A start-up that sells aerial inspection of pipelines, power lines and coast needs its own aircraft in its first customers' hands. Its crews work from forest tracks and boat ramps, so there is no runway, yet each flight has to follow a long line. They need a battery-powered fixed-wing drone that takes off and lands vertically and carries a stabilised camera turret under its nose.

Two people bring it in an estate car, put it together on the spot and fly it several times a day. They must be able to connect and cut the power without reaching near a propeller. Landings are automatic, on grass or gravel. About 40 aircraft are needed a year, and details will still change with what the first users report. It is a middle-priced product: cost matters, but less than getting home with the pictures.

The turret is bought. Its base is 56 mm across, with four M3 threads on a 28 mm square, and it draws 10 W at 12 V.

| Need | Target or limit |
|---|---|
| Turret mass | up to 1.5 kg |
| Take-off mass, with that turret | at most 25 kg |
| Wing span | at most 3.5 m |
| Longest piece when packed | at most 2.0 m |
| Distance in one flight, a fifth of the charge left | at least 50 km |
| Hover in one flight, a fifth of the charge left | at least 3 min |
| Vertical thrust over weight | at least 1.4 |
| Flight load | 3.8 g, with a factor of 1.5 |
| Touch-down without lasting damage | 0.8 m/s |
| Turret above the ground | at least 120 mm |
| Power plugs to any propeller's sweep | at least 100 mm |
| Weather | dry, -10 to 40 °C |

**Design reasoning**

## What 20 kg asks for

I plan for 20 kg with the heaviest turret, or 196 N. The lift rotors must then give 1.4 x 196 = 275 N. The wing must stand 3.8 x 1.5 = 5.7 g. For a landing at 1 m/s on springy legs I estimate 5.5 g, and at 0.8 m/s about 4.6 g.

With 0.96 m² of wing and a lift coefficient of 1.3, stall is at about 16 m/s. I cruise at 24 m/s.

## Hover and cruise want different propellers

| Option | Sized at the limits | Verdict |
|---|---|---|
| Multirotor without a wing | Hover takes about 2.9 kW. 50 km at 15 m/s is 56 min, so 3.4 kWh, or 18 kg of packs | Breaks the mass limit |
| Wing, with lift rotors that tilt forward | A 7.2 inch pitch at 6,000 rpm advances 18 m/s, below cruise speed | Needs a coarser propeller, which hovers badly, and tilt drives |
| Wing, four fixed lift rotors, one pusher | The pusher's 13 inch pitch advances 33 m/s at 6,000 rpm | Chosen; the parked rotors cost drag |
| Tail on a boom behind the pod | It would run through the pusher's disc | Lost |
| Tail on the two rotor booms | The booms are there anyway | Chosen |

The booms lie 460 mm off the middle, with rotors 505 mm ahead of and behind the origin. The pusher's tips pass the rear rotor discs by little more than 30 mm, so the booms can't move in much. The tailplane joins both fins at the top, about 80 mm above the pusher's disc.

The lift motors lean outward by 4°. Their directions of turn are chosen so that this lean adds to their torque in yaw.

## Thrust and torque, axis by axis

| Axis | Needs | Has |
|---|---|---|
| Lift rotor, 22 inch | 49 N in hover; 49/80 x 2.3 = 1.4 N m | 80 N; 1.4 N m rated, 2.3 peak |
| Pusher, 21 inch | 17 A x 0.08 = 1.4 N m in cruise, nearly 1.5 with the heaviest turret | 1.5 N m rated, 2.7 peak |
| Aileron | about 0.5 N m at 30 m/s | 0.9 N m rated, 2.5 peak |
| Elevator, rudder | at most about 0.2 N m at 30 m/s | 0.4 N m rated, 1.1 peak |

All five motors drive directly and run on two ball bearings. Each control surface has its own servo, with an arm and horn of equal length, so there is no ratio to set.

## A wing that comes apart

A one-piece 3 m wing won't pack. I split it 495 mm each side of the middle. An outer panel with its joiner is then about 1.17 m long.

- **Centre:** a 20 x 40 x 1 carbon tube, at about 200 MPa at 5.7 g by estimate.
- **Joiner:** a 15 x 35 x 1 aluminium tube, held by one M4 bolt. A panel carries 62 N per g at 0.47 m, so 165 N m at 5.7 g. The section through the bolt hole has 725 mm³, which gives 228 MPa.
- **Outer panel:** carbon caps of 20 x 0.8 on two plywood webs, which hold both edges of each cap out to the wing tip. If the second web stopped 490 mm from the root, a cap beyond it would see 58 MPa at 5.7 g and 40 more from skins that shrink at -10 °C. With one edge free I estimate buckling at 74 to 94.

Each boom has a 20 x 30 x 1 carbon tube. Full thrust bends it by 80 N x 0.445 m = 36 N m at the front hanger, about 48 MPa. Fittings wrap round the tube, so no hole cuts its fibres. The wing, boom, saddle and motor-plate bolts run in aluminium sleeves where they pass through nylon, because nylon creeps under preload.

## Pod and legs

Two plywood girders run from the nose frame to the firewall and carry packs, turret, leg drag and thrust. The two 1.9 kg cruise packs sit in the nose and balance the tail and pusher.

The legs are two 7075 straps, 30 x 5, without dampers. With the heaviest turret the front one takes about 62% of the weight. At 0.8 m/s each of its feet then takes 196 x 4.6 x 0.62 / 2 = 280 N, 170 mm outboard of its bolt. That is 48 N m on 102 mm³ at the bolt hole, or about 470 MPa, against a yield of about 500. With a light turret the load is shared more evenly, and 1 m/s gives about the same stress.

## Forty a year, and still changing

Hard moulding tools wouldn't pay at this volume, and printed parts can change from one aircraft to the next. Laminated shells would be lighter: my working figure of 16 kg assumed them. They need hand lay-up for every shell, so I form sheet instead and accept about 18 kg before leads, glue and paint.

| Pieces | Material | Process | What it asks of the shape |
|---|---|---|---|
| Pod halves, hatch, wing and tail skins, boom shells | Polycarbonate | Vacuum-formed, trimmed or drilled | Must leave the tool; routed corners are rounded |
| Centre box, fins, control surfaces, saddles, cowl, formers | PA12 | Sintered from powder | Walls from 0.8 mm; ways out for powder |
| Frames, floor, girders, ribs, webs | Plywood | Laser-cut | Flat, with tabs and slots |
| Joiners, cross beams, leg cleats | 6061-T6 | Stock sections, sawn and drilled | Constant section |
| Motor plates, feet, hangers | 6061-T6 | Milled | Few set-ups |
| Leg bows; skids | 7075-T6 | Bar bent over a former; laser-cut and bent | Wide bends |
| Hinge wires | Stainless 304 | Cut to length | Straight |
| Spars, tubes, caps | Carbon fibre | Bought to length | Never drilled |

Motors, propellers, controllers, servos, packs, autopilot and turret are bought.

## Power that can be cut from outside

Each boom has its own 12S 2.6 Ah lift pack, and the pod has two 6S 16 Ah packs in series. Each of these three supplies has an arming plug on the outside. A stop line from the safety switch and the radio receiver opens all three without the autopilot, so the plugs are handled with the drives dead.

The 12 V rail gives 2 A, or 24 W, for the turret's 10 W and the radio's 8 W. Signal looms run through the wing and booms to the tail. Their plugs float in rubber cushions and mate as each joint closes.

Air enters at the nose and leaves by two side vents. A scoop under the cowl feeds the cruise controller and motor.

## Building and servicing it

1. Tab and bond floor, girders and frames, add the firewall, and close the pod halves round them.
2. Fit legs, turret, electronics, pusher motor and cowl.
3. Bond the centre wing and bolt it on.
4. Build each boom on its spar and bolt it under the wing.
5. Fit the tail, then the outer panels.
6. Fit packs and hatch, then the propellers; the arming plugs go in last.

For packing, each panel comes off with one bolt, each boom with two, and the tail with four. Four screws free the hatch, and two free each battery pod.

## Check against the brief

| Target | Verdict |
|---|---|
| Turret base, supply and 1.5 kg | Base met: 56 mm, four M3 on a 28 mm square; supply met: 10 + 8 = 18 W of 24 W; 1.5 kg to be tested, as it puts the balance at its limit |
| 25 kg | Met: about 20 kg |
| Span 3.5 m | Met: 3.0 m |
| Packed 2.0 m | Met: 1.77 m, a boom with its front rotor parked lengthwise |
| 50 km | To be tested: 16 Ah x 0.8 / 17 A = 45 min, or 65 km; about 60 with the heaviest turret |
| Hover 3 min | To be tested: 2.6 Ah x 0.8 / 33 A = 3.8 min |
| Thrust 1.4 | Met: 320/196 = 1.63, or about 1.57 when held level with the heaviest turret |
| 3.8 g x 1.5 | To be tested, also at -10 °C: 183 MPa estimated in a spar cap, which buckles at about 194 |
| 0.8 m/s | To be tested by a drop; about 470 MPa estimated in the front leg |
| Turret 120 mm up | Met when standing: about 140 mm with the turret drawn, 68 mm across and about 60 mm high; a hard landing may leave less for a moment, which the drop must measure. The heaviest turret's height has to be asked of the buyer: above about 80 mm it needs longer legs |
| Plugs 100 mm clear | Met: at least 133 mm |
| -10 to 40 °C | To be tested; the flight load at -10 °C has the thinnest margin, and cold packs give less, so range and hover must be flown there too |
| Middle price | Not costed; parts and hours have to be priced before release |
| Estate car, two people, several flights a day | Not shown: the pod with its centre wing is 0.99 m wide, to be tried in the car; assembly and pack changes are to be timed |
| Automatic landing on grass or gravel | To be tested; the leg's sum is for a level touch-down. One skid landing first is still to be worked out, and may call for thicker bows |

The weak spots I accept, or have yet to clear:

- **Cold wing.** The caps are loaded most where the joiner ends, 180 mm from the root. There 5.7 g gives 109 N m, and 109,000 / (49.4 x 16) = 138 MPa. Shrinking skins may add 45 at -10 °C, which makes 183. The webs stand 15.2 mm apart. For a strip of 130 GPa along and 8 GPa across, with its edges free to turn, I estimate buckling at 1.64 x (0.8/15.2)² x 42,600 = 194 MPa. That leaves only 6%, so before release a panel must carry 5.7 g at -10 °C.
- **Hot wing.** Skins are bonded on at 50 °C to stay taut, but the inner top skin may still ripple in a steep turn in strong sun. A hot centre wing must be loaded to find out; if it ripples, it needs closer ribs.
- **Balance.** The heaviest turret moves the centre of gravity about 23 mm forward, to the edge of the 20 mm I allow either way. It may need a little tail ballast.
- **Motor heat.** At 20 kg the lift motors run at their continuous rating, and the front pair about 5% above it. The pusher cruises close to its own. This stays open until winding temperatures are measured at 40 °C; if they are too high, larger motors must go in.
- **Dents.** The 0.48 mm skins dent more easily than a laminate.

design.py (build123d, millimetres) builds the pieces and their assembly, and ends with product, the parts list, where each made piece names the folder of its shop programs. Its other words: bodies: what moves as one, the first standing still; joins: how the copies of a body hold; joints: a tree, each at 0 in the pose drawn; loops: pins that close a linkage; cables: drawn only; order: each copy with the way it comes from, and how far; show: about six seconds of the product at work; yearly: how many are made in a year; spec: the ratings, loads, sizes and flows of such a product; turn: leaves its place by turning; drives: what moves each axis; tools: tool points with their payload; balances: it walks, flies, swims or balances. Part 1 of 4:

FILE: design.py
"""Twin-boom VTOL drone: four lift rotors, a pusher, six control surfaces and a camera turret. The nose points to -y, so its left is +x."""
import math
from bisect import bisect
from collections import namedtuple
from functools import cache
from itertools import pairwise

from build123d import *


# ---- Sizes in common
BOND, BUTT = 0.1, 0.08  # glue line; what each half of a shell stands off its parting
SEAM = 0.4  # gap round a cover that comes off
THIN_PLY, PLY, THICK_PLY = 3, 4, 6
THIN_WALL, WALL, COVER_WALL, THICK_WALL, LOADED_WALL = 0.8, 1.0, 1.2, 1.5, 1.8  # sintered nylon
CLEAR = {2.2: 2.5, 3: 3.4, 4: 4.5, 5: 5.5, 6: 6.6}
INSERT_LENGTH = {3: 4, 4: 6}  # stock melt-in inserts, for a hole of d + 1; their knurl isn't drawn
WASHER, WIDE_WASHER, SLEEVE = {3: (7, 0.5), 4: (9, 0.8), 5: (10, 1)}, (12, 1), {3: 5, 4: 6, 5: 8}  # ISO 7089, ISO 7093 M4; spacer sleeves that take a bolt's preload
TEE_HOLE = {3: 4.2, 4: 5.5}
CLINCH_HOLE, PILOT, SOCKET_PILOT = 6.4, 1.7, 2.3
TUBE_CORNER, SLIM_SPAR = 3, (8, 0.5)  # stock carbon tube: corner of the rectangular sizes; diameter and wall in fins and control surfaces
LOOM_HOLE, PLUG_GRIP = 11, 0.04
XT90, XT90_FLANGE, XT90_SCREWS = (21, 10.5), (42, 16, 2.5), 32  # housing, panel flange and its screws' pitch
XT90_DEPTH, XT90_NOSE, XT90_GRIP, XT90_POLES, SOCKET_SEAT = 19, 10, 18, 11, 8
STRIP, STRIP_T, NOSE_LAP = 20, 0.3, 8  # glass tape behind a seam: width and thickness, and its depth inside a leading edge

# ---- Pod. A row is y, half width, keel, crown, height of the widest line, fullness above it and below it.
POD = ((-575, 8, 263, 277, 270, 2, 2), (-571, 24, 251, 290, 269, 2, 2.2), (-560, 42, 239, 303, 266, 2, 2.6), (-548, 54, 232, 314, 264, 2.1, 3),
       (-500, 80, 224, 366, 274, 2.3, 3.8), (-440, 99, 221, 408, 288, 2.3, 4.8), (-360, 112, 219, 438, 302, 2.2, 5.7),
       (-290, 116, 218, 447, 308, 2.15, 6), (-125, 116, 218, 447, 308, 2.15, 6), (-60, 116, 218, 444, 308, 2.4, 6), (60, 113, 218, 424, 308, 3, 6),
       (160, 106, 218, 420, 308, 3, 5.5), (204, 96, 230, 416, 314, 3, 4), (230, 84, 246, 402, 320, 2.6, 3), (250, 68, 263, 390, 325, 2.2, 2.3),
       (262, 52, 276, 380, 328, 2, 2))
POD_WALL = 1.1
DRAFT = 3  # keel and crown lean off the parting
NOSE_Y, COWL_Y = -548, 204
NOSE_MOUTH, NOSE_MOUTH_Z, NOSE_RING, SPIGOT = (42, 28), 273, 24, 8
RIM_LAND = 1  # where a sloping wall ends, so that it has no feather edge
TAB_Y, TAB_Z, TAB_SCREW = -530, (260, 284), (-539, 95)  # the cap's tab; its screw by y and angle from the keel
PORT, PORT_D, PORT_LENGTH = (17, -570, 284), 18, 24
INLET, INLET_Z, INLET_LIP = (18, 4), 238, -552
HATCH_FRONT, HATCH_SILL, HATCH_END = (-500, 366), (-472, 335), -134  # y, z of the seam on the crown and at the sill
LATCH_Y, LATCH_ANGLE = (-265, -160), 106  # the rear latches
HATCH_LAP, HATCH_LAND, HATCH_SEAL, SEAL_SQUEEZE, TONGUE = 7, 9, (3, 1.5), 0.3, (30, 3, 26)  # the tongue's width, and its ends from the seam
VENT_Y, VENT_Z, VENT_X, VENT_SIZE, VENT_HOLE = -180, 272, 107, (22, 50), 16
ARMING_AT, SWITCH_D, SWITCH_AT = (55, 90), 12, (-25, 90)  # arming plug and stop switch
FUSE, FUSE_AT, BACKUP_PACK, BACKUP_AT = (16, 50, 12), (-64, -274), (30, 58, 16), (61, -274)
SCOOP, SCOOP_ROWS = (56, 40, 10), ((0, 219), (16, 223), (42, 266))  # section; distance from the cowl's seam and height of the floor
NOSE_FRAME_Y, FRAME_Y, FIREWALL_Y, FRAME_TOP = -475, (-116, 146), 197, 378  # frames
FLOOR_Z, FLOOR_HALF, WINDOW_TOP, FLOOR_TAB = 253, 78, 352, 40
RADIO_Y, BOARD_Y, PILOT_Y, CRUISE_SWITCH_Y, RECEIVER_AT = -268, -196, -50, 76, (52, -70)
FLOOR_HOLES = ((-42, 62, 48, 136), (42, 62, 48, 136), (-48, -60, 36, 84), (0, BOARD_Y, 36, 110), (-51, BOARD_Y, 30, 58), (51, BOARD_Y, 30, 58),
               (0, -444, 36, 36), (0, -336, 36, 44))  # lightening: middle, width and length
RAIL_X, RAIL_TAB = 28, (238, 248)
GIRDER_Z, GIRDER_NOSE, GIRDER_TAB, GIRDER_TAB_Y, GIRDER_TAB_Z = (245, 332), (-305, 290), 20, (-450, -385, -305, -225), (270, 290)
TRUSS_BAY, TRUSS_BAR, TRUSSES = 40, 8, ((-465, 8), (-105, 6))  # where each run of diagonals starts, and how many it has
FIREWALL_LAP, FIREWALL_FLANGE, FIREWALL_LEAD, CRUISE_ESC_Z = 20, 11, (58, 266, 20), 260
CLEAT, CLEAT_WALL, CLEAT_SCREW_Z = (80, 16), 3, (30, 72)  # an 80 x 20 x 3 angle over each leg: height and length
BEAM, BEAM_WALL, BEAM_LENGTH, BEAM_BOLT, BEAM_SCREW, LEG_BEAM_Z = 20, 2, 170, (76, 12), (45, 12), 232  # angles across the frames
CRUISE_PACK, PACK_X, PACK_Y, MAT, STRAP_Y, STRAP = (64, 165, 88), 33, -390, 2, (-440, -340), (20, 1.2)
BOARD, BOARD_CORNER, BOARD_HOLES, BOARD_LIFT = (130, 90, 1.6), 3, (120, 80), 6
BOARD_PLUGS = {"pack": (-38, 35), "cruise": (38, 35), "loom": (59, 0), "signals": (0, -38), "autopilot": (-22, -38), "turret": (32, -38), "radio": (44, -38),
               "backup": (20, -38), "stop": (-36, -38)}
AUTOPILOT, PAD, RECEIVER, SPACER_D = (50, 80, 20), 5, (22, 34, 9), 6
ESC, RADIO, CRUISE_SWITCH, FLANGE_PITCH = (30, 68, 16), (44, 68, 18), (26, 68, 12), 78
TURRET_Y, TURRET_Z, TURRET_BASE, TURRET_D, TURRET_SCREWS, TURRET_PAN = -390, 218, (56, 7), 68, 28, -18
BALL_DROP, BALL_D, BALL_WIDTH = 35, 51, 40
TURRET_LEAD, FLOOR_LEAD = (18, TURRET_Y), (14, -298)

# ---- Legs: the autopilot lands at 0.5 m/s, which is 3 g; the bows stay elastic to 1 m/s and 5.5 g with a light turret, to 0.8 m/s and 4.6 g with the heaviest
TRACK, BOW, BOW_TOP, BOW_RADIUS = 500, (30, 5), 217, 140
SKID, SKID_Y, SKID_TIP, SKID_RISE, SKID_BEND, SKID_CORNER = (26, 430, 2.5), 35, 20, 20, 12, 6
SKID_BREAK = 0.25  # its cut edges are broken by this much
FOOT, FOOT_SEAT, FOOT_BOLTS, FOOT_BOLT_Z, FOOT_SCREWS = (12, 48, 26), 6, 14, 17, 38
FOOT_PLAY, FOOT_THREAD, FOOT_RELIEFS, LEG_POST_D = 0.4, 8.5, [(y, FOOT_SEAT + 1.5) for y in (1.5 - BOW[0] / 2, BOW[0] / 2 - 1.5)], 16

# ---- Wing. Its frame lies on the chord plane at 30% of the chord.
Foil = namedtuple("Foil", "thick camber")
WING_FOIL, TAIL_FOIL = Foil(0.15, 0.04), Foil(0.12, 0)  # NACA 4415 and 0012
# Bezier poles of a NACA section: along the chord, thickness, camber, and how a pole moves aft and inward for a wall
FOIL_POLES = ((0, 0, 0, 1, 0), (0, 0.25, 0, 1, 1.4), (1 / 15, 0.44, 0.12, -0.7, 0.9), (0.2, 0.66, 1.5, 0, 1), (0.4, 0.54, 1.12, 0, 1),
              (2 / 3, 0.4, 1.12, 0, 1), (1, 0, 0, 0, 1))
SPAR_AT, EDGE, SKIN = 0.3, 2, 0.48  # share of the chord ahead of the spar; trailing edge; formed skin
CORE = SKIN + BOND
SPAN, CHORD, TIP_CHORD, WING_Y, WING_Z, DIHEDRAL = 3000, 360, 240, -14, 400, 0.75
BOX_X, BREAK_X, BOOM_RIB_X, INNER_RIB_X, LAND, TUNNEL = 92, 495, 445, (216, 330), 10, 40
HUMP_Y, HUMP_Z = 50, 402
SPAR, SPAR_LENGTH, SPAR_Z, JOINER, JOINER_IN, JOINER_OUT = (20, 40, 1), 950, 13, (15, 35, 1), 160, 180  # width, height, wall
JOINER_COLLAR, JOINER_TIP, JOINER_PLAY = 40, (14, 4), 0.2  # the joiner slides in the spar on a collar and a tip with a lead-in
REAR_TUBE, REAR_TUBE_AT, DOWEL, DOWEL_BORE, DOWEL_LEAD = (10, 1), (100, 13), (8 - JOINER_PLAY, 35), 4, 0.8
LOOM_AT, BOOM_PLUG_Y, PLUG, CUSHION = (40, 14), 70, (8, 14, 12), (14, 20, 5)  # each loom plug floats in a rubber cushion
BOOM_BOLT_Y, BOOM_BOLT_SEAT, POD_BOLT_SEAT, JOINER_BOLT_X = (-46, 140), 19, 11, 484
POST_D, HEAD_ROOM, WASHER_ROOM = 13, 9.5, 10.5  # wing and boom bolts clamp a bonded washer and sleeve, so that no preload rests on nylon
Aerial = namedtuple("Aerial", "at base tip high stud grip")
MAST, STUB = Aerial((0, -108, 448), 11, 8, 168, 6, 5), Aerial((50, -104, 438), 7, 5, 13, 4, 11)
PANEL, TIP = SPAN / 2 - BREAK_X, 60
RIB_X = tuple(125 + 117 * k for k in range(7))
CAP_WIDTH, CAP_T, CAP_LENGTH, RIB_BRIDGE = 20, 0.8, 925, (5, 10)  # spar caps; a rib's bridge over joiner and web
TIP_ROWS = ((0, 1, 1), (15, 0.97, 0.9), (30, 0.91, 0.76), (42, 0.84, 0.62), (52, 0.76, 0.49), (60, 0.66, 0.36))  # x, share of chord, of thickness
AILERON_AT, AILERON_X = 0.75, 247

# ---- Control surfaces, each in a frame with x along its hinge and its blister toward -z
Servo = namedtuple("Servo", "long thick high")
Control = namedtuple("Control", "length radii chords droop lip lugs servo at reach lean pad wall stub")  # stub: the end by which the hinge wire is drawn out
WING_SERVO, TAIL_SERVO = Servo(40, 20, 38), Servo(30, 10, 35)
AILERON = Control(694, (13.6, 10.3), (83, 62), 6, 5, (20, 310, 674), WING_SERVO, 172, 75, 4, 14.5, THIN_WALL, 32)
ELEVATOR = Control(369, (7.6, 7.6), (60, 60), 0, 4, (20, 165, 349), TAIL_SERVO, 180, 50, 0, 11.5, THIN_WALL, 22)
RUDDER = Control(260, (7.6, 7.6), (54, 54), 0, 4, (20, 125, 240), TAIL_SERVO, 176, 50, 0, 11.5, THIN_WALL, -21)
END_GAP, WIRE_D, COVE, PLIERS, SURFACE_SPAR_Y = 1.5, 2, 15, 7, 14
LUG, LUG_TANG = (3, 12, 3.5), (7, 8)  # thickness, shoulder, eye radius; length and height
BLISTER_D, BLISTER_H, BLISTER_SCREWS, BLISTER_SEAT, BLISTER_PIP = 76, 25, 65, 2, (8, 3)
ARM, ARM_X, ARM_T, SHAFT_OFF, SERVO_TOP, EAR = 20, 16, 2.5, 8, 5, 7
CLEVIS, CLEVIS_WIDTH, CLEVIS_GAP, CLEVIS_LENGTH, ROD_END = 6, 8, 3, 18, 10

# ---- Booms, each in a frame on its centre line; rows as for the pod
BOOM_X, BOOM_Z, ROTOR_Y, MOTOR_LEAN = 460, 350, 505, 4
BOOM = ((-590, 4, -1, 11, 5, 2, 2), (-584, 12, -13, 22, 4, 2, 2), (-565, 21, -29, 34, 2, 2.3, 2.3), (-535, 25, -38, 38, 0, 2.6, 2.6),
        (-126, 25, -38, 38, 0, 2.6, 2.6), (-70, 27, -38, 46, 0, 3, 2.8), (40, 31, -38, 46, 0, 3, 3), (362, 31, -38, 46, 0, 3, 3),
        (455, 25, -38, 38, 0, 2.6, 2.6), (555, 25, -38, 38, 0, 2.6, 2.6), (790, 21, -38, 29, -5, 3, 2.6), (900, 18, -33, 29, -3, 3, 2.6),
        (950, 13, -20, 28, 4, 2.5, 2.3), (974, 8, -3, 25, 11, 2.1, 2.1), (982, 4, 7, 20, 13, 2, 2))
BOOM_WALL, BOOM_ENDS, ROUTED = SKIN, (-530, 905), 3.2  # ROUTED: inside radius of a routed notch
BOOM_SPAR, BOOM_SPAR_Z, BOOM_SPAR_Y = (20, 30, 1), 9, (-520, 870)  # carbon tube; all fittings wrap round it, so no hole cuts its fibres
FORMER_HOLES, FORMER, SADDLE_BLOCK, TAIL_FORMER_Y = (10, -18), 5, 24, 790
HANGER, HANGER_CORNER, HANGER_TOP, ESC_DROP, ESC_PAD, TUBE_LIP = (26, 12), 4, 25, 5, 9, 5
COVER_Y, COVER_Z, COVER_SCREW_Y, COVER_SEAT, TOP_NOTCH = (-220, -128), 14, -198, (35, 39.5), 33
SADDLE_ROWS = ((-2, 35, 11), (10, 36, 19), (22, 37, 29), (34, 41, 39), (44, 43, 43), (51, 43, 43))  # z, half width, half length
SADDLE_BOLTS, SADDLE_BOLT_Z, SADDLE_FACE, SADDLE_SEAT, SADDLE_FLUTE = 14, 28, 29, 41, 37
SADDLE_ARCH = (5, 52)  # gap round the boom, and the length of the seat between both arches
PLATE_D, PLATE_T, PLATE_Z, PLATE_SCREWS, PLATE_BORE = 80, 5, 48, (70, 30), 16  # the screws' circle, and their angle off the cross axis
PLATE_VENTS, RIM_VENTS, MOUNT_VENTS = (25, 16), (31, 13), (26, 20)  # distance from the axis and diameter
TUB, TUB_Y, TUB_Z, TUB_TAPER, TUB_SCREWS, TUB_SEAT, BAY_Z = (43, 308), 200, -101, 4, 284, (-38, -32), -31
LIFT_PACK, LIFT_PACK_Y, TUB_ARMING, LIFT_FUSE_AT = (38, 160, 58), 177, (6, 80, -63), (227, -21)  # the arming plug lies under the wing, clear of both rotors
HOLDER_FOOT = 38
LIFT_ESC_Y, KEEPER_Y, BUFFER, BUFFER_SQUEEZE = (165, 288), (108, 228), (14, 22, 12), 0.26

# ---- Motors and propellers. The front left rotor turns clockwise, so that the lean of the motors adds to their torque in yaw.
Motor = namedtuple("Motor", "d high boss slots poles tooth coil can")  # widths of a tooth and its coil, wall of the steel can behind the magnets
LIFT_MOTOR, CRUISE_MOTOR = Motor(82, 29, 6, 24, 28, 3.5, 5.5, 1.5), Motor(56, 72, 0, 12, 14, 4, 6.4, 2.2)
MOTOR_BASE, MOTOR_PCD, HUB_PCD, HUB_D, SHAFT_D, BEARING = 5, 36, 20, 30, 8, (16, 5)  # 4 x M4 base, 4 x M3 hub, 688 bearings
CLAMP_T, ROTOR_HUB, PUSHER_HUB, PUSHER_Z, PUSHER_ANGLE = 3, 8, 22, 328, 43
MOUNT_D, MOUNT_T, MOUNT_PCD, COWL_SEAT, COWL_MOUTH, AIR_HOLES = 100, 4, 86, 6.6, 72, (62, 24)
BLADE_CAMBER, BLADE_EDGE, PARKED = 0.04, 0.5, (2.5, 0, 0.5, 0)
# radius, chord, thickness, pitch angle, sweep, rise: a lift blade arches from its broad inner third to a raked tip that hooks down
ROTOR = ((9, 20, 5.5, 0, 0, 0), (18, 21, 5.5, 3, 0, 0), (30, 26, 5.5, 13, 2, 1), (55, 40, 5, 23, 7, 0), (85, 53, 5, 23, 12, -3), (115, 55, 4.6, 19, 13, -3),
         (150, 46, 4, 16, 9, -1), (190, 34, 3.2, 13, 6, 0), (225, 25, 2.6, 11, 4, -2), (250, 19, 2.4, 10, 4, -5), (265, 14, 2.2, 9, 5, -8),
         (273, 10, 2, 9, 7, -11), (279, 5, 1.6, 9, 9, -15))
PUSHER = ((9, 20, 13, 0, 0, 0), (35, 28, 11, 28, 0, 0), (75, 42, 7, 32, 0, 0), (125, 48, 6, 23, 0, 0), (180, 42, 4.5, 17, 0, 0), (230, 30, 3, 13, 0, 0),
          (256, 19, 2, 12, 0, 0), (266, 9, 1.4, 12, 0, 0))

# ---- Tail. Its frame lies on the tailplane at 30% of the chord; a fin's runs down from the corner, with z outward.
TAIL_CHORD, TAIL_Y, TAIL_Z, TAIL_X, TAIL_HINGE = 180, 999, 686, 394, 66
FIN_LEAN, FIN_SWEEP, FIN_ROOT_Z, FIN_WALL = 12, 25, 379.7, 0.9
TAIL_SKIN_X, TAIL_RIB_X, TAIL_SPAR, TAIL_SPAR_Y = 372, (90, 280), (12, 0.5), -37
CORNER_SCREW_Y, CORNER_PEG, CORNER_SEAT, CORNER_LEAD_Y = (-22, 34), (10, 2), 7, 6
FIN_NOTCH, FIN_NOTCH_Z, FIN_BOLT_Y, FIN_BOLT_Z, FIN_PLUG_Y, CHEEK, BOLT_PORT = (812, 892), 18, (828, 858), -11, 881, 5, 12
FIN_SPAR_AT, FIN_SPAR_LENGTH = (200, -100.5), 330  # its middle, in the rudder's frame
FIN_RIBS = ((0, 48, -92), (114, 117, -80), (235, 238, -80), (345, 400, -80))  # nose ribs round it: from, to, and back edge
DOME = (28, 12, 5)

MITRE = math.tan(math.radians(45 - FIN_LEAN / 2))
FIN_SPAN = (TAIL_Z - FIN_ROOT_Z) / math.cos(math.radians(FIN_LEAN))
FLOOR_TOP, BELLY_DRILL = FLOOR_Z + PLY, LEG_BEAM_Z - BOW_TOP + 6
REAR_TUBE_LENGTH, TAIL_SPAR_LENGTH = 2 * BREAK_X - 1, 2 * (TAIL_SKIN_X + SPIGOT)
LEG_Y = (FRAME_Y[0] - PLY / 2 - BEAM_BOLT[1], FRAME_Y[1] + PLY / 2 + BEAM_BOLT[1])
WING_BOLT_Y = (FRAME_Y[0] + PLY / 2 + BEAM_BOLT[1], FRAME_Y[1] - PLY / 2 - BEAM_BOLT[1])
SPAR_BELLY, SPAR_TOP = BOOM_SPAR_Z - BOOM_SPAR[1] / 2, BOOM_SPAR_Z + BOOM_SPAR[1] / 2
PACK_Z, GIRDER_X, CLEAT_X = TUB_Z + WALL, FLOOR_HALF + THIN_PLY / 2, FLOOR_HALF + THIN_PLY + CLEAT_WALL
LAND_DEPTH = POD_WALL + (1 - SEAL_SQUEEZE) * HATCH_SEAL[1]
WEB_Y, CAP_HALF = (JOINER[0] + THIN_PLY) / 2 + BOND, JOINER[0] / 2 + BOND + THIN_PLY
JOINER_BOLT_SEAT, JOINER_CORE = SPAR_Z + SPAR[1] / 2 + 2.5, tuple(side - 2 * JOINER[2] - 2 * BOND for side in JOINER[:2])
HANGER_DROP = BOOM_SPAR[1] / 2 + ESC_DROP
BOX_FOOT, RIB_FOOT = FRAME_TOP - WING_Z, BOOM_Z + BOOM_SPAR_Z + HANGER_TOP - WING_Z
KEEPER_Z = PACK_Z + LIFT_PACK[2] + (1 - BUFFER_SQUEEZE) * BUFFER[2]
FAR = 1200  # beyond any piece
CUT, KEEP = Mode.SUBTRACT, Mode.INTERSECT
LEFT, RIGHT, AFT, FORE, UP, DOWN = (1, 0, 0), (-1, 0, 0), (0, 1, 0), (0, -1, 0), (0, 0, 1), (0, 0, -1)


# ---- Features in common
def at(x=0, y=0, z=0, way=UP):
    """A place whose z axis points that way."""
    return Plane((x, y, z), x_dir=AFT if way[0] else LEFT, z_dir=way).location


def across(place):
    """The same place on the other side of the aircraft."""
    p, flip = Plane(place), lambda v: Vector(-v.X, v.Y, v.Z)
    return Plane(flip(p.origin), x_dir=-flip(p.x_dir), z_dir=flip(p.z_dir)).location


def about(middle, size):
    return middle - size / 2, middle + size / 2


def block(x=(-FAR, FAR), y=(-FAR, FAR), z=(-FAR, FAR), mode=Mode.ADD, on=None):
    """A box between limits; a single number is a size about the middle."""
    limits = [v if isinstance(v, tuple) else about(0, v) for v in (x, y, z)]
    with Locations(*[place * Pos(*[(a + b) / 2 for a, b in limits]) for place in on or [Pos()]]):
        Box(*[b - a for a, b in limits], mode=mode)


def boss(places, d, z0, z1, mode=Mode.ADD):
    with Locations(*[place * Pos(0, 0, (z0 + z1) / 2) for place in places]):
        Cylinder(d / 2, z1 - z0, mode=mode)


def bore(places, d, z0, z1, lead=0):
    """Holes from z0 to z1, with a lead-in at z = 0."""
    boss(places, d, z0, z1, CUT)
    if lead:
        with Locations(*places):
            Cone(d / 2 - lead, d / 2 + 3 * lead, 4 * lead, mode=CUT)


def insert_seats(places, d):
    bore(places, d + 1, -INSERT_LENGTH[d] - 1.5, 1, lead=0.3)


def ring_of(pcd, start=0, count=4):
    return [Rot(0, 0, start + 360 * k / count) * Pos(pcd / 2, 0, 0) for k in range(count)]


def mirrored(piece):
    with BuildPart() as other:
        add(piece)
        mirror(about=Plane.YZ, mode=Mode.REPLACE)
    return other.part


def round_tube(size, length):
    with BuildPart() as tube:
        with BuildSketch(Plane.YZ):
            Circle(size[0] / 2)
            Circle(size[0] / 2 - size[1], mode=CUT)
        extrude(amount=length / 2, both=True)
    return tube.part


def tube_face(size, grow=0):
    """The outline of a rectangular carbon tube, grown by so much all round."""
    with BuildSketch() as face:
        RectangleRounded(size[0] + 2 * grow, size[1] + 2 * grow, TUBE_CORNER + grow)
    return face.sketch


def box_tube(size, length, plane):
    with BuildPart() as tube:
        with BuildSketch(plane):
            add(tube_face(size))
            add(tube_face(size, -size[2]), mode=CUT)
        extrude(amount=length / 2, both=True)
    return tube.part


def xt90_face(grow=0):
    """The section of an XT90 housing, keyed by two cut corners."""
    with BuildSketch() as face:
        Rectangle(XT90[0] + grow, XT90[1] + grow)
        chamfer(face.vertices().group_by(Axis.X)[0], 2.5)
    return face.sketch


XT90_HOLES = [Pos(x, 0, 0) for x in about(0, XT90_SCREWS)]


def socket_seat():
    """A block for an XT90 socket, its face on z = 0, with pilot holes for the flange's screws."""
    with BuildPart() as seat:
        block(XT90_FLANGE[0] + 2, XT90_FLANGE[1] + 2, (-SOCKET_SEAT, 0))
        extrude(xt90_face(SEAM), -FAR, mode=CUT)
        bore(XT90_HOLES, SOCKET_PILOT, -SOCKET_SEAT, 0, lead=0.3)
    return seat.part


# ---- Sculpted bodies along y
def row_at(rows, y):
    """The row at y, on curves through the given rows that never overshoot them."""
    k = min(max(bisect([r[0] for r in rows], y) - 1, 0), len(rows) - 2)
    rate = lambda i: [(v - u) / (rows[i + 1][0] - rows[i][0]) for u, v in zip(rows[i], rows[i + 1])]
    slope = lambda i: [2 * p * q / (p + q) if p * q > 0 else 0 for p, q in zip(rate(max(i - 1, 0)), rate(min(i, len(rows) - 2)))]
    h = rows[k + 1][0] - rows[k][0]
    t = (y - rows[k][0]) / h
    return [(1 + 2 * t) * (1 - t) ** 2 * a + t * (1 - t) ** 2 * h * p + t * t * (3 - 2 * t) * b + t * t * (t - 1) * h * q
            for a, b, p, q in zip(rows[k], rows[k + 1], slope(k), slope(k + 1))]


@cache
def section_at(rows, y):
    """The row at y, with the lean of keel and crown that gives the draft where they slope."""
    row, ahead = row_at(rows, y), row_at(rows, y + 0.01)
    return *row[1:], *[math.tan(math.radians(DRAFT)) * (2 - 1 / math.hypot(1, (ahead[i] - row[i]) / 0.01)) for i in (2, 3)]


def hull_point(rows, y, angle):
    """On the left side, from the keel (angle 0) to the crown (180)."""
    half, keel, crown, mid, above, below, keel_lean, crown_lean = section_at(rows, y)
    out, up = math.sin(math.radians(angle)), -math.cos(math.radians(angle))
    full, high, lean = (above, crown - mid, crown_lean) if up > 0 else (below, mid - keel, keel_lean)
    r = (abs(out) ** full + abs(up) ** full) ** (-1 / full)
    return Vector(half * r * out, y, mid + r * up * (high - lean * half * r * out))


def hull_normal(rows, y, angle):
    point = hull_point(rows, y, angle)
    return (hull_point(rows, y + 0.02, angle) - point).cross(hull_point(rows, y, angle + 0.02) - point).normalized()


def on_hull(rows, y, angle):
    normal = hull_normal(rows, y, angle)
    return Plane(hull_point(rows, y, angle), x_dir=Vector(UP).cross(normal), z_dir=normal).location


def under_hull(rows, y, angle, wall):
    """The point a wall's thickness inside, in the same section."""
    point, n = hull_point(rows, y, angle), hull_normal(rows, y, angle)
    inside = point - Vector(n.X, 0, n.Z) * (wall / (1 - n.Y ** 2))
    return inside if 0 < angle < 180 else Vector(0, y, inside.Z)


def outline(rows, y, wall=0):
    points = [under_hull(rows, y, angle, wall) for angle in range(0, 181, 5)]
    return Wire([Edge.make_spline([Vector(side * p.X, y, p.Z) for p in points], parameters=list(range(len(points)))) for side in (1, -1)])


def outline_face(rows, y, wall=0):
    """The section, laid flat for a sketch on Plane.XZ."""
    return Plane.XZ.offset(-y).to_local_coords(Face(outline(rows, y, wall)))


@cache
def hull(rows, y0, y1, wall=0):
    """The solid from y0 to y1, or the room inside a wall: one fair flank through the sections, its mirror image and two ends."""
    steps = max(round((y1 - y0) / 8), 12)
    sections = [[under_hull(rows, y0 + (y1 - y0) * k / steps, angle, wall) for angle in range(0, 181, 5)] for k in range(steps + 1)]
    flank = Face.make_surface_from_array_of_points(sections, tol=0.04, min_deg=3, max_deg=3)
    ends = [Face(Wire([edge, edge.mirror(Plane.YZ)])) for edge in flank.edges().sort_by(Axis.X)[2:]]
    return Solid(Shell([flank, flank.mirror(Plane.YZ), *ends]))


def barrel(rows, y, length, wall=0):
    """The section at y, drawn out about y = 0."""
    with BuildPart() as body:
        with BuildSketch(Plane.XZ.offset(-length / 2)):
            add(outline_face(rows, y, wall))
        extrude(amount=length, dir=FORE)
    return body.part


Strip = namedtuple("Strip", "rows wall y0 y1 side")  # behind the crown's seam (side 1) or the keel's
STRIPS = {"Pod keel strip": Strip(POD, POD_WALL, -523, 173, -1),
          "Front keel strip": Strip(BOOM, BOOM_WALL, -522, 48, -1), "Rear keel strip": Strip(BOOM, BOOM_WALL, 352, 897, -1),
          "Front crown strip": Strip(BOOM, BOOM_WALL, -470, -209, 1), "Middle crown strip": Strip(BOOM, BOOM_WALL, 219, 470, 1),
          "Rear crown strip": Strip(BOOM, BOOM_WALL, 528, 811, 1)}
BOOM_STRIPS = [name for name, strip in STRIPS.items() if strip.rows == BOOM]


def make_seam_strip(name):  # glass tape from the roll, laid wet: it takes the shape of the halves that close on it
    rows, wall, y0, y1, side = STRIPS[name]
    with BuildPart() as strip:
        add(hull(rows, y0, y1, wall + BOND))
        add(hull(rows, y0 - 1, y1 + 1, wall + BOND + STRIP_T), mode=CUT)
        block(STRIP, z=tuple(sorted((row_at(rows, y0)[4], side * FAR))), mode=KEEP)
    return strip.part


# ---- Wing sections across x
def foil_poles(foil, chord, side, wall=0, reach=1):
    """Poles of the upper (side 1) or lower surface, a wall's thickness inside, over that share of the chord."""
    poles = [Vector(0, (s - SPAR_AT) * chord + aft * wall, chord * (side * t * foil.thick + c * foil.camber) + side * (s * EDGE / 2 - inward * wall))
             for s, t, c, aft, inward in FOIL_POLES]
    kept = []
    while poles:
        kept.append(poles[0])
        poles = [a + (b - a) * math.sqrt(reach) for a, b in pairwise(poles)]
    return kept


def foil_z(foil, chord, y, side, wall=0):
    return foil_poles(foil, chord, side, wall, y / chord + SPAR_AT)[-1].Z


def foil_wire(foil, chord, x=0, wall=0, reach=1, slant=0, shift=(0, 0)):
    upper, lower = ([p + Vector(x + slant * p.Z, *shift) for p in foil_poles(foil, chord, side, wall, reach)] for side in (1, -1))
    return Wire([Edge.make_bezier(*upper), Edge.make_line(upper[-1], lower[-1]), Edge.make_bezier(*lower[::-1])])


def foil_face(foil, chord, wall, reach):
    """The section, laid flat for a sketch on Plane.YZ."""
    face = Plane.YZ.to_local_coords(Face(foil_wire(foil, chord, 0, wall, reach)))
    return face if face.normal_at().Z > 0 else -face


def panel_chord(x):
    return CHORD + (TIP_CHORD - CHORD) * x / PANEL


def centre_wing(x0, x1, wall=0, reach=1):
    return Solid.make_loft([foil_wire(WING_FOIL, CHORD, x, wall, reach) for x in (x0, x1)], True)


def outer_wing(x0, x1, wall=0, reach=1):
    return Solid.make_loft([foil_wire(WING_FOIL, panel_chord(x), x, wall, reach) for x in (x0, x1)], True)


def tailplane(x0, x1, wall=0, reach=1):
    return Solid.extrude(Face(foil_wire(TAIL_FOIL, TAIL_CHORD, x0, wall, reach)), (x1 - x0, 0, 0))


def fin_body(wall=0, reach=1, ends=0):
    """From the mitre at the tailplane to the level root."""
    return Solid.make_loft([foil_wire(TAIL_FOIL, TAIL_CHORD, x, wall, reach, slant, (-x * math.tan(math.radians(FIN_SWEEP)), 0))
                            for x, slant in ((ends, -MITRE), (FIN_SPAN - ends, math.tan(math.radians(FIN_LEAN))))], True)


def skin_section(foil, x, chord, side, reach=1):
    outer, inner = ([p + Vector(x, 0, 0 if k else side * BUTT) for k, p in enumerate(foil_poles(foil, chord, side, wall, reach))] for wall in (0, SKIN))
    inner[-1] = Vector(x, outer[-1].Y, inner[-1].Z)
    return Face(Wire([Edge.make_bezier(*outer), Edge.make_line(outer[-1], inner[-1]), Edge.make_bezier(*inner[::-1]), Edge.make_line(inner[0], outer[0])]))


def foil_nose(foil, chords, length, wall, past=0):
    """The front of a wing, with its leading edge on the x axis."""
    chord = lambda x: chords[0] + (chords[1] - chords[0]) * x / length
    return Solid.make_loft([foil_wire(foil, chord(x), x, wall, 0.15, shift=(SPAR_AT * chord(x), 0)) for x in (-past, length + past)], True)


@cache
def make_nose_strip(foil, chords, length):  # glass tape, laid wet inside the seam of both skins
    with BuildPart() as strip:
        add(foil_nose(foil, chords, length, CORE))
        add(foil_nose(foil, chords, length, CORE + STRIP_T, past=1), mode=CUT)
        block(y=(0, NOSE_LAP), mode=KEEP)
    return strip.part


# ---- Frames of the left side
def hinge_point(x):
    chord = panel_chord(x)
    y = (AILERON_AT - SPAR_AT) * chord
    return Vector(x, y, sum(foil_z(WING_FOIL, chord, y, side) for side in (1, -1)) / 2)


def well_place(control):
    """The middle of the servo's well, in its surface's frame."""
    return Rot(control.lean, 0, 0) * Pos(control.at, -control.reach - SHAFT_OFF, 0)


def ear_places(servo):
    return [Pos(ARM_X - SERVO_TOP - x, y, 0) for x in (8, servo.high - 16) for y in about(0, servo.long + EAR)]


def cap_place(side):
    """The outer panel's upper (side 1) or lower spar cap lies flat against its skin: x is its normal, y runs along the span."""
    front, back, tip = (Vector(x, y, foil_z(WING_FOIL, panel_chord(x), y, side, CORE) - side * CAP_T / 2)
                        for x, y in ((0, -CAP_HALF), (0, CAP_HALF), (WEB_END, -CAP_HALF)))
    normal = (tip - front).cross(back - front)
    return Plane(front, x_dir=normal, z_dir=normal.cross(tip - front)).location


def under_cap(x, y, side):
    """The height at which a web or rib meets that cap."""
    cap = Plane(cap_place(side))
    return (cap.origin - Vector(x, y, 0)).dot(cap.x_dir) / cap.x_dir.Z - side * (CAP_T / 2 + BOND)


WING = Pos(0, WING_Y, WING_Z)
OUTER = WING * Pos(BREAK_X, 0, 0) * Rot(0, -DIHEDRAL, 0)
LEFT_BOOM = Pos(BOOM_X, 0, BOOM_Z)
TAIL = Pos(0, TAIL_Y, TAIL_Z)
CORNER = TAIL * Pos(TAIL_X, 0, 0)
FIN = CORNER * Rot(0, 90 - FIN_LEAN, 0)
HINGE_WAY = hinge_point(PANEL) - hinge_point(0)
AILERON_HINGE = Plane(hinge_point(AILERON_X), x_dir=HINGE_WAY, z_dir=HINGE_WAY.cross(Vector(AFT))).location
ELEVATOR_HINGE = Pos(END_GAP, TAIL_HINGE, 0)
RUDDER_HINGE = Pos(0, TAIL_HINGE, 0) * Rot(0, 0, -FIN_SWEEP) * Pos(24, 0, 0)
LEAN = Rot(0, MOTOR_LEAN, 0)
LATCHES = [place for y in LATCH_Y for place in (on_hull(POD, y, LATCH_ANGLE), across(on_hull(POD, y, LATCH_ANGLE)))]
TAB = on_hull(POD, *TAB_SCREW)
POD_ARMING, POD_SWITCH = (across(on_hull(POD, *place)) for place in (ARMING_AT, SWITCH_AT))
TUB_SOCKET = Plane((TUB_ARMING[0], 0, TUB_ARMING[2]), x_dir=DOWN, z_dir=LEFT).location
PLATE_HOLES = [place for way in (1, -1) for place in ring_of(PLATE_SCREWS[0], way * PLATE_SCREWS[1], count=2)]
SUNK = Pos(0, 0, -POD_WALL - 0.5)  # an insert under the pod's skin
TAIL_REACH = SPAR_AT + (TAIL_HINGE - ELEVATOR.lip) / TAIL_CHORD
SKIN_ROOT, SKIN_END = 0.9, PANEL - TIP - 2 * BOND
WEB_START, WEB_END = THICK_PLY + 1.5, SKIN_END - LAND - 1
INNER_NOSE = WING_FOIL, (CHORD, CHORD), BOOM_RIB_X - BOX_X - LAND - 1
OUTER_NOSE = WING_FOIL, (panel_chord(WEB_START), panel_chord(WEB_END)), WEB_END - WEB_START
TAIL_NOSE = TAIL_FOIL, (TAIL_CHORD, TAIL_CHORD), 2 * (TAIL_SKIN_X - LAND) - 1
NOSE_SWEEP = math.degrees(math.atan(SPAR_AT * (CHORD - TIP_CHORD) / PANEL))
BOOM_SOCKET = at(BOOM_X, BOOM_PLUG_Y, 2, DOWN)
WING_SOCKET = Plane((BREAK_X, *LOOM_AT), x_dir=DOWN, z_dir=LEFT).location
FIN_SOCKET = at(0, FIN_PLUG_Y, FIN_NOTCH_Z, DOWN)
JOINER_INSERT = Pos(0, 0, JOINER_CORE[1] / 2)


# ======== Pod
def seam_y(z):
    return HATCH_SILL[0] + (HATCH_FRONT[0] - HATCH_SILL[0]) * (z - HATCH_SILL[1]) / (HATCH_FRONT[1] - HATCH_SILL[1])


def wing_belly(reach, z):
    """Poles of the wing's underside with a seam's room, seen from the side, in a frame at height z."""
    return [(p.Y + WING_Y, p.Z + WING_Z - z) for p in foil_poles(WING_FOIL, CHORD, -1, -1.5 * SEAM, reach)]


def pod_cutouts(side):
    """Seen from the side: hatch opening, wing saddle, air outlet, and the notch for the cap's tab or the windows of arming socket and switch."""
    belly, top, horn = wing_belly(0.95, 0), 470, HUMP_Z - SEAM
    with BuildSketch() as cuts:
        with BuildLine():
            Polyline(belly[-1], (belly[-1][0], top), (seam_y(top), top), HATCH_SILL, (HATCH_END, HATCH_SILL[1]), (HATCH_END, horn), (belly[0][0], horn), belly[0])
            Bezier(*belly)
        make_face()
        fillet(cuts.vertices().sort_by_distance((*HATCH_SILL, 0))[0], 5.5)
        with Locations((HATCH_END - 3.4, HATCH_SILL[1] + 3.4)):
            Circle(5.5)  # relief for the hatch's corner
        with Locations((VENT_Y - VENT_HOLE, VENT_Z)):
            Circle(VENT_HOLE / 2)
        if side > 0:
            with Locations((NOSE_Y, sum(TAB_Z) / 2)):
                RectangleRounded(2 * (TAB_Y - NOSE_Y), TAB_Z[1] - TAB_Z[0], 5.5)
        else:
            with Locations((POD_ARMING.position.Y, POD_ARMING.position.Z)):
                RectangleRounded(XT90[0] + 3.5, XT90[1] + 3.5, 5.2)
            with Locations((POD_SWITCH.position.Y, POD_SWITCH.position.Z)):
                Circle(SWITCH_D / 2 + 2 * BOND)
    return cuts.sketch


@cache
def pod_shell():
    with BuildPart() as shell:
        add(hull(POD, NOSE_Y, COWL_Y))
        add(hull(POD, NOSE_Y - 1, COWL_Y + 1, POD_WALL), mode=CUT)
        block(x=(BUTT, FAR), mode=KEEP)
    return shell.part


def belly_holes(side):
    """x, y and diameter, for the legs' posts, the turret's spacers and its lead."""
    holes = [(side * BEAM_BOLT[0], y, LEG_POST_D + 1) for y in LEG_Y] + [(side * TURRET_SCREWS / 2, y, SPACER_D + 0.5) for y in about(TURRET_Y, TURRET_SCREWS)]
    return holes + [(*TURRET_LEAD, LOOM_HOLE)] * (side > 0)


def make_pod_half(side):
    with BuildPart() as half:
        add(pod_shell() if side > 0 else mirrored(pod_shell()))
        extrude(Plane.YZ.offset(-FAR) * pod_cutouts(side), 2 * FAR, dir=LEFT, mode=CUT)
        for x, y, d in belly_holes(side):
            bore([Pos(x, y, BOW_TOP)], d, 0, BELLY_DRILL)
        if side < 0:
            bore([POD_ARMING * place for place in XT90_HOLES], CLEAR[3], -3, 1)
    return half.part


def hatch_cutout():
    """Seen from above: all that lies ahead of the arched seam."""
    arch = []
    for angle in range(110, 181, 10):
        ahead, behind = NOSE_Y, HATCH_END
        while behind - ahead > 0.001:
            point = under_hull(POD, (ahead + behind) / 2, angle, POD_WALL)
            ahead, behind = (point.Y, behind) if point.Y < seam_y(point.Z) + 2 * SEAM else (ahead, point.Y)
        arch.append((point.X, point.Y))
    (x, y), front = arch[0], NOSE_Y - 20
    with BuildSketch() as cut:
        with BuildLine():
            Spline(*arch, *[(-u, v) for u, v in arch[-2::-1]])
            Polyline((-x, y), (-x - 20, y), (-x - 20, front), (x + 20, front), (x + 20, y), (x, y))
        make_face()
    return cut.sketch


def make_hatch():
    with BuildPart() as hatch:
        add(hull(POD, HATCH_FRONT[0] - 10, HATCH_END - 2 * SEAM))
        add(hull(POD, HATCH_FRONT[0] - 11, HATCH_END + 1, POD_WALL), mode=CUT)
        block(z=(HATCH_SILL[1] + SEAM, FAR), mode=KEEP)
        extrude(hatch_cutout(), FAR, dir=UP, mode=CUT)
        bore(AT["Hatch screw"], CLEAR[4], -5, 5)
    return hatch.part


def hatch_opening(inset):
    """Right through the pod: what lies so far inside the hatch's seam."""
    top = 500
    with BuildPart() as opening:
        with BuildSketch(Plane.YZ):
            Polygon(HATCH_SILL, (HATCH_END, HATCH_SILL[1]), (HATCH_END, top), (seam_y(top), top), align=None)
            offset(amount=-inset, kind=Kind.INTERSECTION)
        extrude(amount=BOOM_X, both=True)
    return opening.part


def under_hatch(depth):
    return hull(POD, HATCH_FRONT[0] - 12 - depth, HATCH_END + 10 + depth, depth)


def make_hatch_frame():  # bonded round the opening: a sunk land for the seal, and bosses for the hatch's screws
    with BuildPart() as rebate:
        add(hatch_opening(BOND))
        add(under_hatch(LAND_DEPTH), mode=CUT)
    with BuildPart() as frame:
        add(hatch_opening(-HATCH_LAP))
        add(hatch_opening(HATCH_LAND), mode=CUT)
        add(under_hatch(POD_WALL + BOND), mode=KEEP)
        add(under_hatch(LAND_DEPTH + WALL), mode=CUT)
        add(rebate.part, mode=CUT)
        boss(AT["Hatch insert"], 22, -3.5, -1.1)
        boss(AT["Hatch insert"], 10, -8.5, 0.2)
        insert_seats(AT["Hatch insert"], 4)
    return frame.part


def make_hatch_seal():  # drawn unsqueezed
    with BuildPart() as seal:
        add(hatch_opening(1))
        add(hatch_opening(1 + HATCH_SEAL[0]), mode=CUT)
        add(under_hatch(LAND_DEPTH - HATCH_SEAL[1]), mode=KEEP)
        add(under_hatch(LAND_DEPTH), mode=CUT)
    return seal.part


def make_hatch_tongue():  # hooks under the frame and holds the hatch's front edge down
    wide, tip, heel = TONGUE
    with BuildPart() as throat:
        block(wide + 2)
        add(hatch_opening(HATCH_LAND + 1.5), mode=CUT)
        add(under_hatch(LAND_DEPTH + WALL + 1.5 * BOND), mode=CUT)
    with BuildPart() as tongue:
        block(wide, (NOSE_Y, PACK_Y))
        add(hatch_opening(tip), mode=KEEP)
        add(hatch_opening(heel), mode=CUT)
        add(under_hatch(POD_WALL + BOND), mode=KEEP)
        add(under_hatch(LAND_DEPTH + 3.5), mode=CUT)
        add(throat.part, mode=CUT)
    return tongue.part


def make_socket_plate():  # behind the pod's wall
    return socket_seat()


def nose_mouth(y0, y1, less=0):
    with BuildPart() as mouth:
        with BuildSketch(Plane.XZ.offset(-y1)):
            with Locations((0, NOSE_MOUTH_Z)):
                Ellipse(NOSE_MOUTH[0] - less, NOSE_MOUTH[1] - less)
        extrude(amount=y1 - y0)
    return mouth.part


def nose_inlet():
    with BuildSketch(Plane.XZ) as slot:
        with Locations((0, INLET_Z)):
            SlotOverall(*INLET)
    return slot.sketch


def feather_edge(y, wall=0):
    """What is cut off a wall of the nose that ends at y, to leave it a land."""
    with BuildPart() as edge:
        block(y=(y - 3 * RIM_LAND, y + RIM_LAND))
        with Locations((0, y, 0)):
            add(barrel(POD, y - RIM_LAND, 8 * RIM_LAND, wall), mode=CUT)
    return edge.part


def make_nose_cap():
    back, port = NOSE_Y - SEAM, [at(*PORT, FORE)]
    with BuildPart() as room:
        add(hull(POD, POD[0][0] + 2, NOSE_Y + SPIGOT + 1, THICK_WALL))
        add(nose_mouth(POD[0][0], 0, 2), mode=KEEP)
        boss(port, PORT_D + 3, -PORT_LENGTH + 6, 10, CUT)
    with BuildPart() as behind:
        block(y=(back, 0))
        add(feather_edge(back))
        with BuildSketch(Plane.YZ):
            with Locations((NOSE_Y, sum(TAB_Z) / 2)):
                RectangleRounded(2 * (TAB_Y - NOSE_Y - SEAM), TAB_Z[1] - TAB_Z[0] - 2 * SEAM, 5.2)
        extrude(amount=FAR, mode=CUT)
    with BuildPart() as cap:
        add(hull(POD, POD[0][0], TAB_Y + 2))
        add(behind.part, mode=CUT)
        add(hull(POD, back, TAB_Y + 3, POD_WALL), mode=CUT)
        add(nose_mouth(back - 1, NOSE_Y + SPIGOT, 0.25))
        add(room.part, mode=CUT)
        bore(port, PORT_D + 2 * BOND, -PORT_LENGTH - 1, 10)
        extrude(nose_inlet(), FAR, mode=CUT)
        block(INLET[0] + 1, (-FAR, INLET_LIP), (0, INLET_Z), CUT)  # the slot's lower lip is cut back square
        bore([TAB], CLEAR[3], -3, 3)
    return cap.part


def make_nose_ring():
    with BuildPart() as hollow:
        add(hull(POD, NOSE_Y + 4, NOSE_Y + NOSE_RING + 1, POD_WALL + 2))
        boss([TAB * SUNK], 9, -7, 3, CUT)
    with BuildPart() as ring:
        add(hull(POD, NOSE_Y - SEAM, NOSE_Y + NOSE_RING, POD_WALL + 1.5 * BOND))
        add(hollow.part, mode=CUT)
        add(feather_edge(NOSE_Y + NOSE_RING, POD_WALL + 1.5 * BOND), mode=CUT)
        add(nose_mouth(POD[0][0], NOSE_Y + SPIGOT + 1), mode=CUT)
        block(INLET[0], (-FAR, NOSE_Y + SPIGOT), (0, INLET_Z + INLET[1] / 2), CUT)  # the cooling air's way in
        insert_seats([TAB * SUNK], 3)
    return ring.part


def frame_face(y, thick, top):
    """What fits the pod on both faces of a frame."""
    with BuildSketch() as face:
        add(min((outline_face(POD, v, POD_WALL + 1.5 * BOND) for v in about(y, thick)), key=lambda f: f.area))
        with Locations((0, top + FAR / 2)):
            Rectangle(FAR, FAR, mode=CUT)
        if y < FIREWALL_Y:
            with Locations((0, row_at(POD, y)[2])):
                Rectangle(STRIP + 1, 2 * (POD_WALL + 1.4), mode=CUT)  # over the keel strip
    return face.sketch


def make_main_frame(k):
    with BuildPart() as frame:
        with BuildSketch(Plane.XZ):
            add(frame_face(FRAME_Y[k], PLY, FRAME_TOP))
            with BuildSketch(mode=CUT) as window:
                with Locations((0, (FLOOR_Z + WINDOW_TOP) / 2)):
                    Rectangle(2 * (FLOOR_HALF + THIN_PLY + BOND), WINDOW_TOP - FLOOR_Z)
                fillet(window.vertices().group_by(Axis.Y)[-1], 20)
            with Locations(*[(x, z) for x in about(0, 2 * BEAM_SCREW[0]) for z in (LEG_BEAM_Z + BEAM_SCREW[1], FRAME_TOP - BEAM_SCREW[1])]):
                Circle(CLEAR[4] / 2, mode=CUT)
        extrude(amount=PLY / 2, both=True)
    return frame.part


def girder_slots(z, spare=0):
    with GridLocations(2 * GIRDER_X - spare, 0, 2, 1), Locations((0, z)):
        Rectangle(THIN_PLY + 2 * BOND + spare, GIRDER_TAB + 2 * BOND, mode=CUT)


def make_nose_frame():
    with BuildPart() as frame:
        with BuildSketch(Plane.XZ):
            add(frame_face(NOSE_FRAME_Y, PLY, HATCH_SILL[1] - HATCH_LAP - BOND))
            girder_slots(GIRDER_TAB_Z[0])
            with Locations((0, FLOOR_Z + PLY / 2)):
                Rectangle(FLOOR_TAB + 2 * BOND, PLY + 2 * BOND, mode=CUT)
            with Locations(*[(x, sum(RAIL_TAB) / 2) for x in (-RAIL_X, RAIL_X)]):
                Rectangle(PLY + 2 * BOND, RAIL_TAB[1] - RAIL_TAB[0] + 2 * BOND, mode=CUT)
            with Locations((0, INLET_Z)):
                SlotOverall(36, 12, mode=CUT)
            with Locations((0, HATCH_SILL[1])):
                RectangleRounded(90, 110, 20, mode=CUT)
        extrude(amount=PLY / 2, both=True)
    return frame.part


def make_firewall():
    with BuildPart() as wall:
        with BuildSketch(Plane.XZ):
            add(frame_face(FIREWALL_Y, THICK_PLY, WING_Z - 8))
            with Locations((0, PUSHER_Z)):
                Circle(HUB_D, mode=CUT)
                with PolarLocations(MOUNT_PCD / 2, 4, 45):
                    Circle(TEE_HOLE[4] / 2, mode=CUT)
                with PolarLocations(AIR_HOLES[0], 2):
                    Circle(AIR_HOLES[1] / 2, mode=CUT)
            with Locations(*[(x, FIREWALL_LEAD[1]) for x in about(0, 2 * FIREWALL_LEAD[0])]):
                Circle(FIREWALL_LEAD[2] / 2, mode=CUT)
            with Locations((0, CRUISE_ESC_Z)):
                SlotOverall(52, 22, mode=CUT)
                with GridLocations(FLANGE_PITCH, 0, 2, 1):
                    Circle(TEE_HOLE[3] / 2, mode=CUT)
            girder_slots(GIRDER_TAB_Z[1], spare=1.3)  # wider than the tenon
        extrude(amount=THICK_PLY / 2, both=True)
    return wall.part


def make_firewall_ring():  # follows the pod's taper, and its flange lies ahead of the firewall
    back = FIREWALL_Y - THICK_PLY / 2 - BOND
    with BuildPart() as ring:
        add(hull(POD, back - FIREWALL_LAP, back, POD_WALL + 1.5 * BOND))
        add(hull(POD, back - FIREWALL_LAP - 1, back - 2, POD_WALL + THICK_WALL), mode=CUT)
        with Locations((0, back, 0)):
            add(barrel(POD, back, THICK_PLY, POD_WALL + FIREWALL_FLANGE), mode=CUT)
        block(z=(WING_Z - 8, FAR), mode=CUT)
    return ring.part

def make_girder():  # a truss each side of the floor, from nose frame to firewall: it carries the packs, the legs' drag and the pusher's thrust
    front, back, (low, top) = NOSE_FRAME_Y + PLY / 2, FIREWALL_Y - THICK_PLY / 2, GIRDER_Z
    step = LEG_Y[0] - BEAM
    upper = lambda y: min(top, top + (top - GIRDER_NOSE[1]) * (y - GIRDER_NOSE[0]) / (GIRDER_NOSE[0] - front))
    node = lambda y, k: (y, upper(y) - TRUSS_BAR if k % 2 else FLOOR_Z + TRUSS_BAR)
    with BuildPart() as girder:
        with BuildSketch(Plane.YZ):
            Polygon((front, low), (step, low), (step, FLOOR_Z), (back - FIREWALL_LAP, FLOOR_Z), (back, FLOOR_Z + FIREWALL_LAP), (back, top),
                    (GIRDER_NOSE[0], top), (front, GIRDER_NOSE[1]), align=None)
            for y, z, thick in zip((NOSE_FRAME_Y, FIREWALL_Y), GIRDER_TAB_Z, (PLY, THICK_PLY)):
                with Locations((y, z)):
                    Rectangle(thick, GIRDER_TAB)
            with Locations(*[(y, FLOOR_Z + PLY / 2) for y in GIRDER_TAB_Y]):
                Rectangle(GIRDER_TAB + 2 * BOND, PLY + 2 * BOND, mode=CUT)
            for start, count in TRUSSES:
                nodes = [node(start + TRUSS_BAY * k, k) for k in range(count + 1)]
                for k in range(count - 1):
                    with BuildSketch(mode=CUT) as opening:
                        Polygon(*nodes[k:k + 3][::1 if k % 2 else -1], align=None)
                        offset(amount=-TRUSS_BAR / 2, kind=Kind.INTERSECTION)
                        fillet(opening.vertices(), 3)
            with Locations(*[(y, LEG_BEAM_Z + BEAM_WALL + z) for y in LEG_Y for z in CLEAT_SCREW_Z]):
                Circle(CLEAR[3] / 2, mode=CUT)
        extrude(amount=THIN_PLY / 2, both=True)
    return girder.part


def make_floor():
    front, back = NOSE_FRAME_Y + PLY / 2, FRAME_Y[1] + PLY / 2
    with BuildPart() as floor:
        with BuildSketch():
            with Locations((0, (front + back) / 2)):
                Rectangle(2 * FLOOR_HALF, back - front)
            with Locations((0, NOSE_FRAME_Y)):
                Rectangle(FLOOR_TAB, PLY)
            with Locations(*[(0, y) for y in GIRDER_TAB_Y]):
                Rectangle(2 * (FLOOR_HALF + THIN_PLY), GIRDER_TAB)
            with Locations(*[(x, y) for x in about(0, 2 * PACK_X + CRUISE_PACK[0] + 1) for y in STRAP_Y]):
                SlotOverall(STRAP[0] + 6, 5, rotation=90, mode=CUT)
            with Locations(*[(p.position.X, p.position.Y) for p in AT["Tee nut"]]):
                Circle(TEE_HOLE[3] / 2, mode=CUT)
            with Locations(FLOOR_LEAD):
                Circle(LOOM_HOLE / 2, mode=CUT)
            for x, y, wide, long in FLOOR_HOLES:
                with Locations((x, y)):
                    RectangleRounded(wide, long, 10, mode=CUT)
        extrude(amount=PLY)
        with Locations((0, TURRET_Y, PLY)), GridLocations(TURRET_SCREWS, TURRET_SCREWS, 2, 2):
            CounterSinkHole(CLEAR[3] / 2, 1.12 * 3, counter_sink_angle=90)
    return floor.part


def make_floor_rail():
    (tip, front), back, low = about(NOSE_FRAME_Y, PLY), FRAME_Y[0] - PLY / 2 - BEAM_WALL - BOND, RAIL_TAB[0] - 3
    with BuildPart() as rail:
        with BuildSketch(Plane.YZ):
            Polygon((tip, RAIL_TAB[0]), (front, RAIL_TAB[0]), (front, low), (back, low), (back, FLOOR_Z), (front, FLOOR_Z), (front, RAIL_TAB[1]),
                    (tip, RAIL_TAB[1]), align=None)
            with Locations(*[(y, FLOOR_Z) for y in STRAP_Y]):
                Rectangle(STRAP[0] + 4, 4, mode=CUT)
        extrude(amount=PLY / 2, both=True)
    return rail.part


BEAM_BOLTS = [Pos(x, BEAM_BOLT[1], BEAM_WALL) for x in about(0, 2 * BEAM_BOLT[0])]
BEAM_SCREWS = [at(x, BEAM_WALL, BEAM_SCREW[1], AFT) for x in about(0, 2 * BEAM_SCREW[0])]


def make_cross_beam():
    with BuildPart() as beam:
        with BuildSketch(Plane.YZ):
            Rectangle(BEAM, BEAM_WALL, align=Align.MIN)
            Rectangle(BEAM_WALL, BEAM, align=Align.MIN)
        extrude(amount=BEAM_LENGTH / 2, both=True)
        bore(BEAM_BOLTS, CLINCH_HOLE, -BEAM_WALL, 0)
        bore(BEAM_SCREWS, CLEAR[4], -BEAM_WALL, 0)
    return beam.part


CLEAT_BOLT, CLEAT_SCREWS = Pos(CLEAT_X - BEAM_BOLT[0], 0, CLEAT_WALL), [at(0, 0, z, RIGHT) for z in CLEAT_SCREW_Z]


def make_leg_cleat():  # the leg's bolt draws it on the cross beam; it leads the leg's fore-and-aft moment into the girder
    with BuildPart() as cleat:
        with BuildSketch(Plane.XZ):
            Rectangle(BEAM, CLEAT_WALL, align=Align.MIN)
            Rectangle(CLEAT_WALL, CLEAT[0], align=Align.MIN)
        extrude(amount=CLEAT[1] / 2, both=True)
        bore([CLEAT_BOLT], CLINCH_HOLE, -CLEAT_WALL, 0)
        bore(CLEAT_SCREWS, CLEAR[3], -CLEAT_WALL, 0)
    return cleat.part


def make_vent():
    with BuildPart() as vent:
        for wall, mode in ((0, Mode.ADD), (THICK_WALL, CUT)):
            with BuildSketch(Plane((VENT_X, 0, VENT_Z))):
                Ellipse(VENT_SIZE[0] - wall, VENT_SIZE[1] - 2 * wall)
                Rectangle(FAR, FAR, align=Align.MAX, mode=KEEP)
            revolve(axis=Axis((VENT_X, 0, VENT_Z), AFT), mode=mode)
        add(barrel(POD, VENT_Y, 4 * VENT_SIZE[1], -BOND / 2), mode=CUT)
    return vent.part


def make_cowl():
    axis = at(0, COWL_Y, PUSHER_Z, AFT)
    posts, depth = [axis * p for p in ring_of(MOUNT_PCD)], POD[-1][0] - COWL_Y

    def scoop(wall):
        """Leads air from under the belly past the cruise controller's fins and over the motor."""
        with BuildPart() as body:
            for y, floor in SCOOP_ROWS:
                with BuildSketch(Plane.XZ.offset(-COWL_Y - SEAM - y)):
                    with Locations((0, floor + SCOOP[1] / 2)):
                        RectangleRounded(SCOOP[0] - 2 * wall, SCOOP[1] - 4 * wall, SCOOP[2])
            loft(ruled=True)
        return body.part
    with BuildPart() as cowl:
        add(hull(POD, COWL_Y + SEAM, POD[-1][0]))
        add(scoop(0))
        add(hull(POD, COWL_Y, POD[-1][0] - THICK_WALL, WALL), mode=CUT)
        add(scoop(COVER_WALL), mode=CUT)
        block(z=(WING_Z - 5, FAR), mode=CUT)
        boss(posts, 9, 0, depth - 1)
        bore(posts, CLEAR[3], 0, depth)
        bore(posts, 6.5, COWL_SEAT, depth + 1)
        bore([axis], COWL_MOUTH, 0, depth + 1)
    return cowl.part


def make_pusher_mount():
    with BuildPart() as mount:
        with BuildSketch():
            Circle(MOUNT_D / 2)
            Circle(PLATE_BORE / 2, mode=CUT)
            with PolarLocations(MOUNT_VENTS[0], 4, 45):
                Circle(MOUNT_VENTS[1] / 2, mode=CUT)
            with PolarLocations(MOUNT_PCD / 2, 4, 45):
                Circle(CLEAR[4] / 2, mode=CUT)
        extrude(amount=MOUNT_T)
        bore(ring_of(MOUNT_PCD), 3, 0, MOUNT_T)
        with Locations(*[p * Rot(180, 0, 0) for p in ring_of(MOTOR_PCD)]):
            CounterSinkHole(CLEAR[4] / 2, 1.12 * 4, counter_sink_angle=90)
    return mount.part


def make_power_board():
    with BuildPart() as board:
        with BuildSketch():
            RectangleRounded(*BOARD[:2], BOARD_CORNER)
            with GridLocations(*BOARD_HOLES, 2, 2):
                Circle(1.6, mode=CUT)
        extrude(amount=BOARD[2])
    return board.part


def make_pad(width, length, thick):
    with BuildPart() as pad:
        with BuildSketch():
            RectangleRounded(width, length, 2)
        extrude(amount=thick)
    return pad.part


def make_pack_mat():
    with BuildPart() as mat:
        add(make_pad(2 * PACK_X + CRUISE_PACK[0] - 2, CRUISE_PACK[1], MAT))
        with Locations((0, TURRET_Y - PACK_Y)), GridLocations(TURRET_SCREWS, TURRET_SCREWS, 2, 2):
            Hole(HEAD_ROOM / 2)  # the turret's screws come out through these
    return mat.part


# ======== Legs
def make_leg_bow():
    low, high = SKID[2] + FOOT_SEAT, BOW_TOP - BOW[1] / 2
    with BuildPart() as bow:
        with BuildLine(Plane.XZ):
            FilletPolyline((-TRACK / 2, low), (-TRACK / 2, high), (TRACK / 2, high), (TRACK / 2, low), radius=BOW_RADIUS)
        with BuildSketch(Plane((-TRACK / 2, 0, low))):
            Rectangle(BOW[1], BOW[0])
        sweep()
        bore([Pos(x, 0, high) for x in about(0, 2 * BEAM_BOLT[0])], CLEAR[5], -BOW[1], BOW[1])
        bore([at(0, y, SKID[2] + FOOT_BOLT_Z, LEFT) for y in about(0, FOOT_BOLTS)], CLEAR[4], -TRACK, TRACK)
    return bow.part


def make_leg_post():
    with BuildPart() as post:
        boss([Pos()], LEG_POST_D, 0, LEG_BEAM_Z - BOW_TOP)
        chamfer(post.edges().filter_by(GeomType.CIRCLE), 0.5)
        Hole(CLEAR[5] / 2)
    return post.part
